**Product:** one-hand harvest snips with two slim, straight, pointed blades that cross like scissors.

**Who and why**
- Grape pickers, flower growers and gardeners cut thousands of green stems a day. One hand holds the bunch and the other reaches in with the points.

**Use**
- Green stems up to 5 mm, with no more than 100 N at the middle of the grips.
- Fully open: points at least 20 mm apart, and at least 35 mm of open mouth.
- Small hands: at most 95 mm across the middle of the open grips.
- They open by themselves when the hand relaxes. Shutting them empty takes at most 15 N.

**Carrying**
- At most 210 mm long and 55 mm wide when shut, for an apron pocket.
- At most 130 g.
- They lock shut with no gap between the points.

**Strength and care**
- No lasting bend from a 100 N squeeze, or from a 50 N pull to free blades stuck with sap.
- Sap, rain and damp pockets. Users wipe and oil their tools.
- The user can take up a loose cut with one common tool.
- Easy to spot when dropped among leaves.

**Business**
- 200,000 a year.
- Works cost of EUR 3.00 or less, packed.
- We are a hand-tool press shop. We have no dip-coating line and won't buy one. Assembly is by hand, with small bench presses.

---

**What the hand and the stem ask for**

A hand works about 90 mm behind the pivot. With the points 57 mm ahead, an opening of 26° puts them 25 mm apart, and the grips span 82 mm at mid-grip. Each further degree adds about 1.4 mm of hand span and nothing that the brief wants.

Fully open, the edges cross 16 to 17 mm from the pivot, which leaves a mouth 39 mm deep. A 5 mm stem settles about 25 mm out, so 100 N in the hand gives 100 × 90 / 25 = 360 N on the stem. A thin, hard stem right at the crossing can draw about 550 N, and the pivot then carries about 650 N.

**Hard blades, light handles**

One solid steel lever per side would need the fewest pieces. But a solid handle of comfortable section, about 108 mm² over 109 mm, weighs 92 g, so the pair alone breaks the 130 g limit. A lever cut whole from blade strip is lighter, but puts a 2.5 mm edge in the palm and takes hardened steel for the full 190 mm.

So each side is a short blade riveted into a handle pressed from 1.5 mm mild steel. The handle is a U, open inward, of about 39 mm² where the tang ends. At 100 N its weakest section, at the window for the tang, sees 4,300 N mm / 60 mm³, or about 70 MPa. One handle, turned over, serves both sides, so one set of press tools makes all 400,000.

**Blades that meet only where they cut**

The blades are 2.5 mm C45, hardened to about 54 HRC. Stainless would shrug off damp, but the cost aim and the users' oil rag favour carbon steel with a black finish. Hardening matters for strength too. The neck behind the pivot is about 7 mm wide and sees 8,000 N mm / 20 mm³, or about 400 MPa, which soft C45 would not safely bear.

A hard twig at the points takes 100 × 90 / 57 = 158 N. If the blades tapered evenly to their 1.3 mm ends, the bevelled section 5 mm further back would see 790 N mm / 0.26 mm³, or about 3,000 MPa, which is too much even for hardened C45. So each blade's back runs nearly straight to 3 mm short of the end, and only there slants in to the point. The blade is then 3.7 mm wide 5 mm back, where an even taper would leave 2.4 mm, which costs some slimness. The highest stress lies 1 mm from the end: 158 N mm / 0.156 mm³, or about 1,000 MPa. At 54 HRC, C45 bears an estimated 1,500 MPa before it stays bent.

A 26° bevel on the outer face gives 50 mm of edge. Flat inner faces would rub all over and gum up. Each face therefore stands back 0.15 mm, from a ride behind the pivot to 35 mm ahead, and comes in again to the point. The blades then bear on their rides and where the edges cross.

Each tang steps over by half the strip's thickness. Without the step, the handles would lie 2.5 mm out of line and the tangs would slide past each other. With it, the tangs meet edge to edge and form the closing stop, with the grips still 15 mm apart. The points have then crossed by 1 mm.

The blades are pierced, blanked and formed in a progressive die, hardened, then ground. The upper blade's pivot hole is reamed and its stop groove milled while it is soft.

**Stopping the handle from turning on its rivet**

One rivet can't hold a lever. A second one further back would sit under the hand. Instead the tang ends in a 4.5 mm tenon that passes through the handle's floor, which is staked onto it, and disappears under the grip. At 100 N it carries 6,870 N mm / 22 mm, or about 312 N, which bears on the floor at 312 / (2.5 × 1.5) = 83 MPa.

**A pivot the user can tighten**

A shoulder rivet is cheaper, but the user couldn't take up wear. I choose an M5 bolt and lock nut. The upper blade turns on a round 6.9 mm journal in a 7 mm hole. Two flats key the bolt to the lower blade, so cutting can't unwind the nut and a single 8 mm spanner adjusts it.

A wave washer under the nut rocks the hollow blades together. It is light, pressing with an estimated 50 to 60 N, because a stiff one would stall the return spring. The bolt is cold-headed, case-hardened down to the thread and plated.

**Opening by itself, and stopping**

A barrel coil between the tangs, 36.5 mm behind the pivot, works over 16 mm of stroke. At 60 mm it would need 26 mm. It is 51 mm long when free and 30 mm when shut. At 1.3 N/mm that is about 27 N, or 27 × 36.5 / 90 = 11 N in the hand, plus about 1 N of oiled pivot drag.

Left alone, the spring would open the snips to about 36° and hang loose. A 3 mm stud on the lower blade meets the end of a groove in the upper one at 26°, with the spring still squeezed by 5 mm. Pegs on the tangs fill its end coils, and dents in the handles' rims keep it on them.

**Grips without a dip tank**

Dipping would be the usual way to coat such handles, but there is no line for it. Soft red TPE is moulded over the painted steel, 1.2 mm thick inside and out. It covers the tenon, softens the rims and shows up among leaves.

**Locking in a pocket**

A pivoting thumb catch needs a pressed part, a pivot of its own and something to hook on. A leather loop round both tails needs one strip and one rivet. The spring pushes the grips into it with 27 × 36.5 / 111 = 9 N. The loop would have to stretch about 2 mm before the points uncovered. For work it is turned back over the right tail.

**Bought parts and order of assembly**

The spring, plain washer, wave washer and lock nut are bought.

1. Lay each tang in its handle with the tenon through the window. Upset the rivet and stake the floor onto the tenon.
2. Mould the grips on.
3. Oil and cross the halves, with the stud in its groove. Fit bolt, washers and nut, and set the nut by feel.
4. With the snips open, let the spring out over both pegs and dent the rims.
5. Make a test cut.
6. Rivet the strap to the right handle, with the snips open.

**Check against the brief**

- **Length and width when shut:** met, 190 mm and 50 mm.
- **Mass:** estimated at 112 g; to be weighed.
- **Points and mouth:** met, 25 mm apart and 39 mm deep.
- **Hand span:** met, 82 mm at mid-grip. The tails are about 94 mm apart.
- **5 mm stem at 100 N:** to be tested. The 360 N is worked out, but the stem's resistance is not known.
- **No lasting bend:** met by calculation. With the stem 25 mm out, the highest stress under the squeeze is the 400 MPa in the hardened neck. With a hard twig at the points it is about 1,000 MPa, 1 mm from the end; first samples must show on such twigs that the points neither bend nor chip. The 50 N pull puts 50 × 90 / 7 = 640 N on the stud, or 91 MPa in shear.
- **Shutting force:** met when oiled, at 12 to 13 N. Missed when the pivot runs dry, at an estimated 16 N. Dry drag takes about 5 N of that, so each pack carries a note to oil pivot and blades before each day's work; how long one oiling lasts in sap and rain has to be tested. If that is less than a day's work, the sliding faces need a coating that runs dry.
- **Self-opening:** met when oiled. Missed when dry: near full opening the spring gives only 7 × 32 / 90 = 2.5 N in the hand, so the snips stop short. The same oiling brings the drag back to about 1 N.
- **Locked points:** met when new, crossed by 1 mm. How far the leather stretches in the damp is to be tested.
- **One common tool:** met, an 8 mm spanner.
- **Easy to spot:** met by the red grips.
- **Sap and damp:** to be tested. Carbon steel left wet will rust.
- **Cost:** not costed. Carbon steel, one handle for both sides, the strap lock and the bought spring serve it, but the packed total must be worked out against EUR 3.00 before release. That includes moulding the grips, for which a press shop may need an outside moulder; none is chosen yet.

The main weak spot is the light wave washer. I estimate that about 7 N sideways on one grip, in the wrong direction, can lift the edges apart, and that they may part by up to 0.5 mm in a 5 mm green stem. I accept that for an easy return; first samples must show whether the cut stays clean. If it doesn't, the pivot needs a stiffer washer, with the shutting and opening forces worked out again. The washer's setting also depends on the assembler's feel, so the bench needs a measured setting, such as a drag limit at the grips.

design.py (build123d, millimetres) builds the pieces and their assembly, and ends with product, the parts list, where each made piece names the folder of its shop programs. Its other words: bodies: what moves as one, the first standing still; joins: how the copies of a body hold; joints: a tree, each at 0 in the pose drawn; after: joints that move first; holds_by: the pair that keeps a setting, or hand, or load; stops: copies that meet at the end of a range; springs: their two ends; order: each copy with the way it comes from, and how far; show: about six seconds of the product at work; stands: false if it is held, hung or bolted down; set: formed after fitting; flexes: a piece that bends as the hinge; yearly: how many are made in a year; spec: the ratings, loads, sizes and flows of such a product.

FILE: design.py
"""Straight-blade harvest snips. The pivot is the origin, the points lie toward +y, and the blades meet at z = 0, or at z = LIFT once assembled."""
import functools
import math

from build123d import *


OPENING = 26  # degrees between the open blades
RATED_SQUEEZE, RATED_PULL = 100, 50  # newtons on the grips: to cut a 5 mm green stem, and to free blades that sap has stuck

STRIP = 2.5
EDGE_HEEL, EDGE_TIP, BEVEL = (4.8, 7), (0.5, 57), 26  # the bevel ends square at the heel
# The set: each point is bent in by BOW from BOW_Y on, and the inner face is ground hollow by as much, back to a ride behind the pivot.
# The blades bear only on their rides and where the edges cross; the wave washer rocks them together with 15 N when open and 7 N at the points
BOW, BOW_Y, UPPER_RIDE, LOWER_RIDE = 0.15, 35, -7.5, -4.2
JOGGLE_Y, JOGGLE_ANGLE, JOGGLE_R = -10, 17.5, 1.5 * STRIP
TANG_RIVET, RIVET_D, RIVET_HOLE = (5.8, -21.3), 3, 3.2
SPRING_Y = -36.5
SEAT_X, PEG_W, PEG_GRIP, PEG_L, PEG_TIP_W = 15, 4.6, 5.5, 9, 3  # the tang's peg is tight in the spring's close end coils
# The tang ends in a tenon, square through the handle's floor, which is staked tight on it: the handle can turn neither way on its rivet
TENON_AT, TENON_L, TENON_PROUD, TENON_ROOT, TANG_END_W = Location((21.6, -47, 0), -17), 4.5, 0.3, 2.3, 6
TENON = [tuple((TENON_AT * Pos(x, side * TENON_L / 2)).position)[:2]
         for x, side in ((-TANG_END_W, -1), (TENON_PROUD, -1), (TENON_PROUD, 1), (-TENON_ROOT, 1))]
# Corners are (x, y, radius). The tangs stop each other at x = 0
UPPER_HEEL = [(-7.2, -6.5, 5), (0.8, -11, 3)]
LOWER_HEEL = [(-7.4, -9.2, 3.4), (0.8, -9.5, 3)]  # squarer, to carry the stop
SPINE = [(-0.8, EDGE_TIP[1], 0.5), (-2.6, 54, 5)]  # nearly straight until just short of the end, so that the point bears a hard twig
PEG = [(SEAT_X, PEG_W / 2, 0.5), (SEAT_X - PEG_GRIP, PEG_W / 2, 5), (SEAT_X - PEG_L, PEG_TIP_W / 2, 1.2)]
TANG = [(0.8, -15.5, 3), (0, -18.5, 3), (0, -25.7, 2.5), (11, -27.2, 2), (SEAT_X, -31, 2),
        *[(x, SPRING_Y + y, r) for x, y, r in PEG], *[(x, SPRING_Y - y, r) for x, y, r in PEG[::-1]], (*TENON[0], 1.5)]
EDGE_SIDE = [*[(*corner, 0.5) for corner in TENON[1:]], (22.5, -38.6, 6), (23.8, -32.5, 11), (12, -14.4, 10), (7.4, -8.3, 3),
             (5.9, EDGE_HEEL[1], 0.5), (*EDGE_HEEL, 0), (*EDGE_TIP, 0.5)]

# Opening stop: a stud, half sheared out of the lower blade, meets the end of a groove in the upper one's inner face
STOP_R, STOP_ANGLE, STUD_D, STUD_H, GROOVE_W, GROOVE_DEPTH = 7, 32, 3, 1, 4, 1.2
STUD_AT = Vector(0, -STOP_R).rotate(Axis.Z, -STOP_ANGLE)
GROOVE_ARC = OPENING - math.degrees((GROOVE_W - STUD_D) / 2 / STOP_R)

# Pivot. The upper blade turns on the bolt's round journal; two flats under it key the bolt to the lower blade
PIVOT_HOLE, PIVOT_SLOT, PIVOT_PLAY = 7, 5.1, 0.1
SHANK_D, SHANK_FLATS, JOURNAL_L, SHANK_L, LEAD_IN = PIVOT_HOLE - PIVOT_PLAY, PIVOT_SLOT - PIVOT_PLAY, 2.3, 4.5, 0.3
HEAD_D, HEAD_TOP_D, HEAD_H, HEAD_RIM = 9.5, 6.5, 2, 0.6
THREAD_D, THREAD_PITCH, BOLT_L = 5, 0.8, 14  # M5
WASHER_D, WASHER_BORE, WASHER_T = 10, 5.3, 1  # ISO 7089 M5
WAVE_T, WAVE_GAP = 0.5, 0.65  # DIN 137 A M5, 0.9 high when free; the nut is set so that it takes up the blades' hollow and presses with 50 to 60 N
NUT_FLATS, NUT_H, NUT_COLLAR_D, NUT_COLLAR_H = 8, 4.7, 7.5, 1.5  # ISO 7040 M5 lock nut
LIFT = BOLT_L - STRIP

# Handles. A row is one U-section: (y, x of the back, x of the rim, radius of the back, slant in plan)
SHEET, FLARE, SLANT, DRAW_DEPTH = 1.5, 3, 17, 26  # the sheet bears 200 N on the grips at 0.6 of its yield
NOSE_PLAY = 0.15  # the ears are drawn as pressed; the rivet closes them on the tang
NOSE_R = (STRIP + NOSE_PLAY) / 2 + SHEET  # the nose is flat right out to its back
NOSE = [(-9.5, 11.5, 0, NOSE_R, SLANT), (-24, 21.1, 10.3, NOSE_R, SLANT)]
SHOULDER = [(-27, 22.9, 11.2, 3.5, 14), (-30.5, 24.3, 11.9, 4.6, 10), (-34.5, 24.8, 12.1, 5.2, 5)]
LEG = [(-38.5, 24.3, 11.8, 5.3, 0), (-43, 22.9, 11.1, 5.3, 0), (-48, 21.3, 10.1, 5.4, 0), (-54, 19.7, 9.4, 5.5, 0), (-60, 18.9, 9.3, 5.6, 0),
       (-68, 18.9, 9.8, 5.7, 0), (-79, 19.4, 11, 5.7, 0), (-90, 20, 12.2, 5.7, 0), (-101, 20.3, 13.1, 5.6, 0), (-110, 20.1, 13.3, 5.6, 0),
       (-118, 19.3, 13.2, 5.3, 0), (-124, 18.2, 13, 4.6, 0)]
NOSE_CORNER, EAR = (15, -14.8), [(0.3, -15.4, 2.5), (0.3, -25.9, 2.5), (10.3, -27.4, 1.5)]
HANDLE_END = -123.5
WINDOW_W = STRIP + 0.2  # for the tang's tenon, under the grip
DENT_X, DENT_R = 12.3, 2.5  # both rims are dented onto the spring once it is in, ahead of its wider last coil

SKIN, LIP_SET = 1.2, 0.3  # the skin keeps its thickness up to the dip line
TRIM_TOLERANCE = 0.1  # the skin lies tight on the trimmed rim; it is drawn round the longest rim that the trim leaves
TANG_TAIL = [(SEAT_X, SPRING_Y), (SEAT_X, SPRING_Y - PEG_W / 2), *TENON[:3], (21.6, -44.7), (24, SPRING_Y)]  # the skin closes round it
DIP_LINE = Plane((17, -44, 0), z_dir=Vector(0, -1).rotate(Axis.Z, SLANT))
TAIL = [(-126.5, 0.86), (-128.5, 0.64), (-130.2, 0.28)]  # (y, scale) of the last section, shrunk toward the drip nub
NUB_X, NUB_ROOT, NUB_ROOT_R, NUB_R, NUB_END = 15.3, -129, 2.1, 1.5, -133

# Spring: a spring maker's barrel coil, of the kind sold as a spare for such snips; its sizes are this tool's, not a catalogue's.
# From its middle outward: (turns, place along the axis, outside diameter). Five close coils at each end are held by peg and dents;
# the 13 between them are 40 long when free and 8.4 in mean diameter, too stout to buckle between held ends
WIRE, SPRING_FREE, END_D = 1, 51, 7.2  # 28 N at 30 long (shut), 7 N at 46 (open)
COILS = [(0, 0, 10.8), (1.5, 1.7, 10.5), (3.5, 4.1, 9.3), (5.75, 8.5, 7.5), (6.5, 9.5, END_D), (10.25, 13.4, END_D),
         (10.75, 13.9, 7.9), (11.25, SEAT_X - WIRE / 2, 7.9)]

# It is pulled over the left grip, and its rivet goes square through the back of the right handle
STRAP_AT = Location((21, -113.5, 0), -7)
BARE_AT, BARE_D = STRAP_AT * Location((-2.5, 0, 0), (0, 90, 0)), 5  # a bare spot inside each grip, where the steel is held and the rivet seats
STRAP_W, STRAP_T, STRAP_R, STRAP_SPAN, STRAP_SWING = 11.5, 1, 6.8, 29.5, 180
STRAP_LAP, LAP_GAP = 60, 0.02  # each end runs on past the rivet by so many degrees
STRAP_RISE = math.degrees(math.asin((STRAP_T + LAP_GAP) / STRAP_SPAN))  # the upper run climbs onto the lap

# Rivets: (head diameter, head height, length between the heads)
TANG_RIVET_SIZE, STRAP_RIVET_SIZE, RIVET_EDGE_R = (5, 1.1, 2 * NOSE_R), (6, 0.8, 4.5), 0.5
UPSET_D, UPSET_H = 4.5, 1.2  # upsetting also swells the tang rivet until it fills its holes
TUBE_BORE, TUBE_FLOOR, CLINCH_D, CLINCH_T, FLOOR_R = 2.2, 3.2, 4.4, 0.5, 4  # the strap's rivet is semi-tubular, rolled over on the steel's round floor
STRAP_SQUEEZE = 0.2  # by the rivet's head


def joggle():
    """The strip's middle line (y, z), which steps down until the tang is central."""
    high = STRIP / 2
    y = JOGGLE_Y - (JOGGLE_R + high) * math.tan(math.radians(JOGGLE_ANGLE / 2))
    return [(EDGE_TIP[1] + 1, high), (y, high), (y - high / math.tan(math.radians(JOGGLE_ANGLE)), 0), (TENON[1][1] - 1, 0)]


def blade(heel, ride):
    corners, along = SPINE + heel + TANG + EDGE_SIDE, Vector(EDGE_TIP) - Vector(EDGE_HEEL)
    with BuildPart() as part:
        with BuildSketch(Plane.YZ):  # the joggled strip, less the hollow of its inner face
            with BuildLine():
                FilletPolyline(*joggle(), radius=JOGGLE_R + STRIP / 2)
                offset(amount=STRIP / 2)
            make_face()
            Polygon((ride, 0), (EDGE_TIP[1], 0), (BOW_Y, BOW), (ride, BOW), align=None, mode=Mode.SUBTRACT)
        extrude(amount=30, both=True)
        with BuildSketch() as plan:  # the blank
            Polygon(*[corner[:2] for corner in corners], align=None)
            for x, y, radius in corners:
                if radius:
                    fillet(plan.vertices().sort_by_distance((x, y, 0))[0], radius)
        extrude(amount=2 * STRIP, both=True, mode=Mode.INTERSECT)
        with Locations(TANG_RIVET):
            Hole(RIVET_HOLE / 2)
        with BuildSketch(Plane(EDGE_HEEL, x_dir=(-along.Y, along.X, 0), z_dir=along)):  # the bevel
            Polygon((0, 0), (STRIP / math.tan(math.radians(BEVEL)), STRIP), (-1, STRIP), (-1, 0), align=None)
        extrude(amount=along.length + 2, mode=Mode.SUBTRACT)
    return part.part


def make_upper_blade():
    blank = blade(UPPER_HEEL, UPPER_RIDE)
    with BuildPart() as part:
        add(blank)
        Hole(PIVOT_HOLE / 2)
        with BuildSketch():
            SlotArc(CenterArc((0, 0), STOP_R, STOP_ANGLE - 90, -GROOVE_ARC), GROOVE_W)
        extrude(amount=GROOVE_DEPTH, mode=Mode.SUBTRACT)
    return part.part


def keyed_hole():
    with BuildSketch() as hole:
        Circle(PIVOT_HOLE / 2)
        Rectangle(2 * PIVOT_HOLE, PIVOT_SLOT, mode=Mode.INTERSECT)
    return hole.sketch


def make_lower_blade():
    blank, hole = blade(LOWER_HEEL, LOWER_RIDE), keyed_hole()
    with BuildPart() as part:
        add(blank)
        extrude(hole, amount=STRIP, mode=Mode.SUBTRACT)
        with Locations(STUD_AT + (0, 0, -STUD_H / 2)):
            Cylinder(STUD_D / 2, STUD_H)
        with Locations(STUD_AT + (0, 0, STRIP)):
            Hole(STUD_D / 2, STUD_H)
    return part.part


def row_plane(row):
    """A row's plane: its origin is on the back of the steel, x points outward and y up."""
    y, back, _, _, slant = row
    return Plane((back, y, 0), x_dir=Vector(1, 0).rotate(Axis.Z, slant), z_dir=Vector(0, -1).rotate(Axis.Z, slant))


def u_points(row, out, depth):
    """The U that lies `out` outside the steel's face and ends `depth` from its back: rim, tangent, back, tangent, rim."""
    radius, flare = row[3], math.radians(0 if row in NOSE else FLARE)
    way = Vector(-math.cos(flare), math.sin(flare))
    tangent = Vector(-radius, 0) + Vector(way.Y, -way.X) * (radius + out)
    rim = tangent + way * (depth - radius)
    return [(rim.X, rim.Y), (tangent.X, tangent.Y), (out, 0), (tangent.X, -tangent.Y), (rim.X, -rim.Y)]


def u_line(points):
    return Line(*points[:2]) + ThreePointArc(*points[1:4]) + Line(*points[3:])


def channel(out, depth):
    """The solid within the handle's U, `out` outside the steel's face; it has a crease where the flat nose ends."""
    sections = []
    for row in NOSE + SHOULDER + LEG:
        points = u_points(row, out, depth)
        sections.append(row_plane(row) * make_face(u_line(points) + Line(points[-1], points[0])))
    return loft(sections[:2]) + loft(sections[1:])


@functools.cache
def handle_shell(trim=0, dented=False):
    """The pressed U, with its rim and its end left long by `trim`."""
    outside, inside = channel(0, DRAW_DEPTH), channel(-SHEET, DRAW_DEPTH + 2)
    if dented:
        dents = [Pos(DENT_X, SPRING_Y, side * (END_D / 2 + SHEET + DENT_R)) * Rot(0, 90, 0) for side in (1, -1)]
        outside -= [dent * Sphere(DENT_R) for dent in dents]
        inside -= [dent * Sphere(DENT_R + SHEET) for dent in dents]
    rim = [(x - trim, y - (back - x) * math.tan(math.radians(slant))) for y, back, x, _, slant in SHOULDER + LEG]
    front = Vector(NOSE_CORNER) * 2 - Vector(EAR[0][:2])
    with BuildPart() as part:
        add(outside)
        add(inside, mode=Mode.SUBTRACT)
        with BuildSketch() as plan:  # the trim line
            with BuildLine():
                Polyline(rim[-1], (front.X, rim[-1][1]), front, *[corner[:2] for corner in EAR])
                Spline(EAR[-1][:2], *rim)
            make_face()
            for x, y, radius in EAR:
                fillet(plan.vertices().sort_by_distance((x, y, 0))[0], radius)
        extrude(amount=10, both=True, mode=Mode.INTERSECT)
        split(bisect_by=Plane.XZ.offset(trim - HANDLE_END), keep=Keep.BOTTOM)
        with Locations(TANG_RIVET):
            Hole(RIVET_HOLE / 2)
        with Locations(BARE_AT):  # for the strap's rivet; in the left handle it keys the grip
            Hole(RIVET_HOLE / 2)
    return part.part


def make_handle():
    shell = handle_shell(dented=True)
    with BuildPart() as part:
        add(shell)
        with Locations(TENON_AT):
            Box(2 * TENON_ROOT, TENON_L, WINDOW_W, mode=Mode.SUBTRACT)
    return part.part


@functools.cache
def grip_insert():
    """The steel that a grip covers: the handle, with the tail of the tang in it."""
    shell = handle_shell(TRIM_TOLERANCE)
    with BuildPart() as part:
        add(shell)
        with BuildSketch():
            Polygon(*TANG_TAIL, align=None)
        extrude(amount=STRIP / 2, both=True)
    return part.part


def grip_section(row):
    """An even skin on both sides of the steel, with a round lip over each rim."""
    depth, lip = row[1] - row[2] - LIP_SET, SHEET / 2 + SKIN
    outer, inner = u_points(row, SKIN, depth), u_points(row, -SHEET - SKIN, depth)
    lips = SagittaArc(inner[0], outer[0], lip) + SagittaArc(outer[-1], inner[-1], lip)
    return row_plane(row) * make_face(u_line(outer) + u_line(inner) + lips)


@functools.cache
def make_left_grip():
    steel, sections = grip_insert(), [grip_section(row) for row in SHOULDER + LEG]
    tail = [Pos(0, y - LEG[-1][0]) * scale(sections[-1], size, about=(NUB_X, LEG[-1][0], 0)) for y, size in TAIL]
    with BuildPart() as part:
        loft(sections)
        loft([sections[-1], *tail])
        split(bisect_by=DIP_LINE)
        with BuildSketch(Plane.XY.shift_origin((NUB_X, 0, 0))) as nub:  # the drip nub
            Polygon((0, NUB_END), (NUB_R, NUB_END), (NUB_ROOT_R, NUB_ROOT), (0, NUB_ROOT + NUB_ROOT_R), align=None)
            fillet(nub.vertices().sort_by_distance((NUB_R, NUB_END, 0))[0], NUB_R - 0.2)
        revolve(axis=Axis((NUB_X, 0, 0), (0, 1, 0)))
        with Locations(BARE_AT):
            Cylinder(BARE_D / 2, STRAP_R, align=(Align.CENTER, Align.CENTER, Align.MAX), mode=Mode.SUBTRACT)
        add(steel, mode=Mode.SUBTRACT)
    return part.part


def make_right_grip():
    grip = make_left_grip()
    with BuildPart() as part:
        add(grip)
        with Locations(BARE_AT):
            Hole(RIVET_HOLE / 2)
    return part.part


def make_spring():
    half = [Vector(COILS[0])]
    for start, end in zip(COILS, COILS[1:]):
        steps = round(8 * (end[0] - start[0]))
        half += [Vector(start) + (Vector(end) - Vector(start)) * (k + 1) / steps for k in range(steps)]
    coils = [(-turns, -z, d) for turns, z, d in half[:0:-1]] + half
    with BuildPart() as part:
        with BuildLine():
            path = Spline([Vector((d - WIRE) / 2, 0, SEAT_X + z).rotate(Axis.Z, 360 * turns) for turns, z, d in coils])
        with BuildSketch(Plane(path @ 0, z_dir=path % 0)):
            Circle(WIRE / 2)
        sweep(is_frenet=True)
    return part.part


def make_pivot_bolt():
    shank, thread = SHANK_D / 2, THREAD_D / 2
    with BuildPart() as part:
        with BuildSketch(Plane.XZ):
            Polygon((0, -BOLT_L), (thread, -BOLT_L), (thread, -SHANK_L), (shank - LEAD_IN, -SHANK_L), (shank, LEAD_IN - SHANK_L), (shank, 0),
                    (HEAD_D / 2, 0), (HEAD_D / 2, HEAD_RIM), (HEAD_TOP_D / 2, HEAD_H), (0, HEAD_H), align=None)
        revolve(axis=Axis.Z)
        with BuildSketch(Plane.XY.offset(-JOURNAL_L)):  # the flats
            Circle(HEAD_D / 2)
            Rectangle(HEAD_D, SHANK_FLATS, mode=Mode.SUBTRACT)
        extrude(amount=JOURNAL_L - SHANK_L, mode=Mode.SUBTRACT)
    return part.part


def washer(thickness):
    with BuildPart() as part:
        with BuildSketch():
            Circle(WASHER_D / 2)
            Circle(WASHER_BORE / 2, mode=Mode.SUBTRACT)
        extrude(amount=thickness)
    return part.part


def make_washer():
    return washer(WASHER_T)


def make_wave_washer():
    return washer(WAVE_T)


def make_nut():
    with BuildPart() as part:
        with BuildSketch():
            RegularPolygon(NUT_FLATS / 2, 6, major_radius=False)
        extrude(amount=NUT_H)
        Cylinder(NUT_COLLAR_D / 2, NUT_H + NUT_COLLAR_H, align=(Align.CENTER, Align.CENTER, Align.MIN))
        Hole(THREAD_D / 2)
    return part.part


def rivet(head_d, head_h, length, shank_d):
    """The made head, which stands on z = 0, and the shank under it."""
    with BuildPart() as part:
        Cylinder(head_d / 2, head_h, align=(Align.CENTER, Align.CENTER, Align.MIN))
        fillet(part.edges().sort_by(Axis.Z)[-1], RIVET_EDGE_R)
        Cylinder(shank_d / 2, length, align=(Align.CENTER, Align.CENTER, Align.MAX))
    return part.part


def make_tang_rivet():
    stem = rivet(*TANG_RIVET_SIZE, RIVET_HOLE)
    with BuildPart() as part:
        add(stem)
        with Locations((0, 0, -TANG_RIVET_SIZE[2])):
            Cylinder(UPSET_D / 2, UPSET_H, align=(Align.CENTER, Align.CENTER, Align.MAX))
        fillet(part.edges().sort_by(Axis.Z)[0], RIVET_EDGE_R)
    return part.part


def make_strap_rivet():
    length = STRAP_RIVET_SIZE[2]
    stem = rivet(*STRAP_RIVET_SIZE[:2], length + CLINCH_T, RIVET_D)
    with BuildPart() as part:
        with BuildSketch(Plane.XZ):  # the rolled rim
            with Locations((0, -length - FLOOR_R)):
                Circle(FLOOR_R)
        extrude(amount=CLINCH_D, both=True)
        Cylinder(CLINCH_D / 2, 2 * (length + FLOOR_R), mode=Mode.INTERSECT)
        add(stem)
        with Locations(Location((0, 0, -length - FLOOR_R), (90, 0, 0))):
            Cylinder(FLOOR_R - CLINCH_T, 2 * CLINCH_D, mode=Mode.SUBTRACT)
        with Locations((0, 0, -TUBE_FLOOR)):
            Cylinder(TUBE_BORE / 2, length, align=(Align.CENTER, Align.CENTER, Align.MAX), mode=Mode.SUBTRACT)
    return part.part


def strap_arc(x, radius, *angles):
    return ThreePointArc([Vector(x, 0) + Vector(radius, 0).rotate(Axis.Z, angle) for angle in angles])


def strap_line(radius):
    """One face of the strip: from the inner end of the lap, round both grips, to its outer end."""
    inner = strap_arc(-STRAP_R, radius, STRAP_LAP, 0, -90)
    bight = strap_arc(-STRAP_R - STRAP_SPAN, radius, -90, 180, 90 + STRAP_RISE)
    outer = strap_arc(-STRAP_R, radius + STRAP_T + LAP_GAP, 90 + STRAP_RISE, 0, -STRAP_LAP)
    Line(inner @ 1, bight @ 0)
    Line(bight @ 1, outer @ 0)
    return inner @ 0, outer @ 1


def make_strap():
    with BuildPart() as part:
        with BuildSketch(Plane.XZ):
            with BuildLine():
                for ends in zip(strap_line(STRAP_R), strap_line(STRAP_R + STRAP_T)):
                    Line(*ends)
            make_face()
        extrude(amount=STRAP_W / 2, both=True)
        with BuildSketch(Plane.YZ):
            Circle(RIVET_HOLE / 2)
        extrude(amount=3 * STRAP_T, both=True, mode=Mode.SUBTRACT)
    return part.part


if __name__ == "__main__":
    right = Pos(0, 0, LIFT)
    left = right * Rot(0, 180, 0)
    handle, tang_rivet = make_handle(), make_tang_rivet()
    assembly = Compound(children=[
        right * make_upper_blade(),  # Upper blade-1
        left * make_lower_blade(),  # Lower blade-1
        right * handle,  # Handle-1
        left * handle,  # Handle-2
        right * make_right_grip(),  # Right grip-1
        left * make_left_grip(),  # Left grip-1
        *[Pos(side * TANG_RIVET[0], TANG_RIVET[1], LIFT + NOSE_R) * tang_rivet for side in (1, -1)],  # Tang rivet
        Pos(0, 0, LIFT + STRIP) * make_pivot_bolt(),  # Pivot bolt-1
        Pos(0, 0, LIFT - STRIP - WASHER_T) * make_washer(),  # Washer-1
        Pos(0, 0, LIFT - STRIP - WASHER_T - WAVE_T) * make_wave_washer(),  # Wave washer-1
        Location((0, 0, LIFT - STRIP - WASHER_T - WAVE_GAP), (180, 0, 0)) * make_nut(),  # Nut-1
        Location((-SEAT_X, SPRING_Y, LIFT), (0, 90, 0)) * make_spring(),  # Spring-1
        right * STRAP_AT * make_strap(),  # Strap-1
        right * STRAP_AT * Location((2 * STRAP_T - STRAP_SQUEEZE, 0, 0), (0, 90, 0)) * make_strap_rivet(),  # Strap rivet-1
    ])

product = {
    "name": "Harvest snips, 190 mm",
    "yearly": 200000,

    "pieces": {
        "Upper blade": {"folder": "upper_blade", "material": "steel C45", "finish": "blackened steel"},
        "Lower blade": {"folder": "lower_blade", "material": "steel C45", "finish": "blackened steel"},
        "Handle": {"folder": "handle", "material": "mild steel S235", "finish": "#12171e paint", "set": True},
        "Right grip": {"folder": "right_grip", "material": "TPE", "finish": "#9c2f1c plastic"},
        "Left grip": {"folder": "left_grip", "material": "TPE", "finish": "#9c2f1c plastic"},
        "Tang rivet": {"folder": "tang_rivet", "material": "cold-heading steel C10C", "finish": "zinc steel", "set": True},
        "Pivot bolt": {"folder": "pivot_bolt", "material": "case-hardening steel 16MnCr5", "finish": "zinc steel",
                       "threads": [{"male": True, "d": THREAD_D, "pitch": THREAD_PITCH, "from": [0, 0, -BOLT_L], "to": [0, 0, -SHANK_L - THREAD_PITCH]}]},
        "Washer": {"bought": "ISO7089 M5"},
        "Wave washer": {"bought": "DIN137 M5"},
        "Nut": {"bought": "ISO7040 M5"},
        "Spring": {"bought": f"barrel compression spring for snips, wire {WIRE}, diameter {END_D} to {COILS[0][2]}, free length {SPRING_FREE}, 1.3 N/mm",
                   "material": "spring steel", "finish": "blackened steel"},
        "Strap": {"folder": "strap", "material": "leather", "finish": "#12171e plastic"},
        "Strap rivet": {"folder": "strap_rivet", "material": "cold-heading steel C10C", "finish": "zinc steel", "set": True},
    },
    "bodies": {"right half": ["Upper blade-1", "Handle-1", "Right grip-1", "Tang rivet-1", "Strap rivet-1"],
               "left half": ["Lower blade-1", "Handle-2", "Left grip-1", "Tang rivet-2", "Pivot bolt-1", "Washer-1", "Wave washer-1", "Nut-1"],
               "strap": ["Strap-1"]},

    "joins": [["Right grip-1", "Handle-1", "overmould"], ["Left grip-1", "Handle-2", "overmould"],
              ["Tang rivet-1", "Handle-1", "stake"], ["Tang rivet-2", "Handle-2", "stake"],
              ["Strap rivet-1", "Handle-1", "stake"], ["Strap rivet-1", "Strap-1", "stake"]],
    "joints": [{"name": "loop", "type": "hinge", "on": "right half", "moves": "strap", "at": (STRAP_AT * Pos(STRAP_T, 0, LIFT)).position, "axis": [0, 0, 1],
                "range": [0, STRAP_SWING], "flexes": "Strap-1"},
               {"name": "open", "type": "hinge", "on": "right half", "moves": "left half", "at": [0, 0, LIFT], "axis": [0, 0, -1],
                "range": [0, OPENING], "after": {"loop": STRAP_SWING}, "holds_by": ["Strap-1", "Left grip-1"]}],
    "stops": [{"joint": "open", "at": 0, "between": ["Upper blade-1", "Lower blade-1"]},
              {"joint": "open", "at": OPENING, "between": ["Upper blade-1", "Lower blade-1"]}],
    "springs": [{"copy": "Spring-1", "from": ["left half", [-SEAT_X, SPRING_Y, LIFT]], "to": ["right half", [SEAT_X, SPRING_Y, LIFT]]}],
    "order": [
        {"put": ["Handle-1"]},
        {"put": ["Upper blade-1"], "from": Vector(-1, 0).rotate(Axis.Z, TENON_AT.orientation.Z), "travel": 30},
        {"put": ["Tang rivet-1"], "from": [0, 0, 1], "travel": 15},
        {"put": ["Right grip-1"], "from": [0, -1, 0], "travel": 100},  # each grip is formed in place on its handle, not pushed on
        {"group": "left", "steps": [
            {"put": ["Handle-2"]},
            {"put": ["Lower blade-1"], "from": Vector(1, 0).rotate(Axis.Z, -TENON_AT.orientation.Z), "travel": 30},
            {"put": ["Tang rivet-2"], "from": [0, 0, 1], "travel": 15},
            {"put": ["Left grip-1"], "from": [0, -1, 0], "travel": 100}]},
        {"put": ["@left"], "from": [0, 0, -1], "travel": 20},
        {"put": ["Pivot bolt-1"], "from": [0, 0, 1], "travel": 15},
        {"put": ["Washer-1"], "from": [0, 0, -1], "travel": 10},
        {"put": ["Wave washer-1"], "from": [0, 0, -1], "travel": 10},
        {"put": ["Nut-1"], "from": [0, 0, -1], "travel": 10},
        {"put": ["Spring-1"], "from": [0, 0, 1], "travel": 20},  # with the snips open, it is squeezed and let out over both pegs
        {"put": ["Strap-1"], "from": [0, -1, 0], "travel": 35},
        {"put": ["Strap rivet-1"], "from": STRAP_AT.x_axis.direction, "travel": 15}],  # rolled over on a horn, with the snips open
    "show": [{"move": {"loop": STRAP_SWING}, "seconds": 1}, {"move": {"open": OPENING}, "seconds": 1}, {"move": {"open": 0}, "seconds": 0.8},
             {"move": {"open": OPENING}, "seconds": 1}, {"move": {"open": 0}, "seconds": 0.8}, {"move": {"loop": 0}, "seconds": 1}],
    "stands": False,  # held in the hand
    "spec": {"size": [190, 50, None],
             "loads": [{"joint": "open", "newtons": RATED_SQUEEZE},
                       {"on": "Left grip-1", "newtons": RATED_SQUEEZE, "way": [1, 0, 0], "at": [-21, -90, LIFT]},
                       {"on": "Left grip-1", "newtons": RATED_PULL, "way": [-1, 0, 0], "at": [-11, -90, LIFT]}]},
}
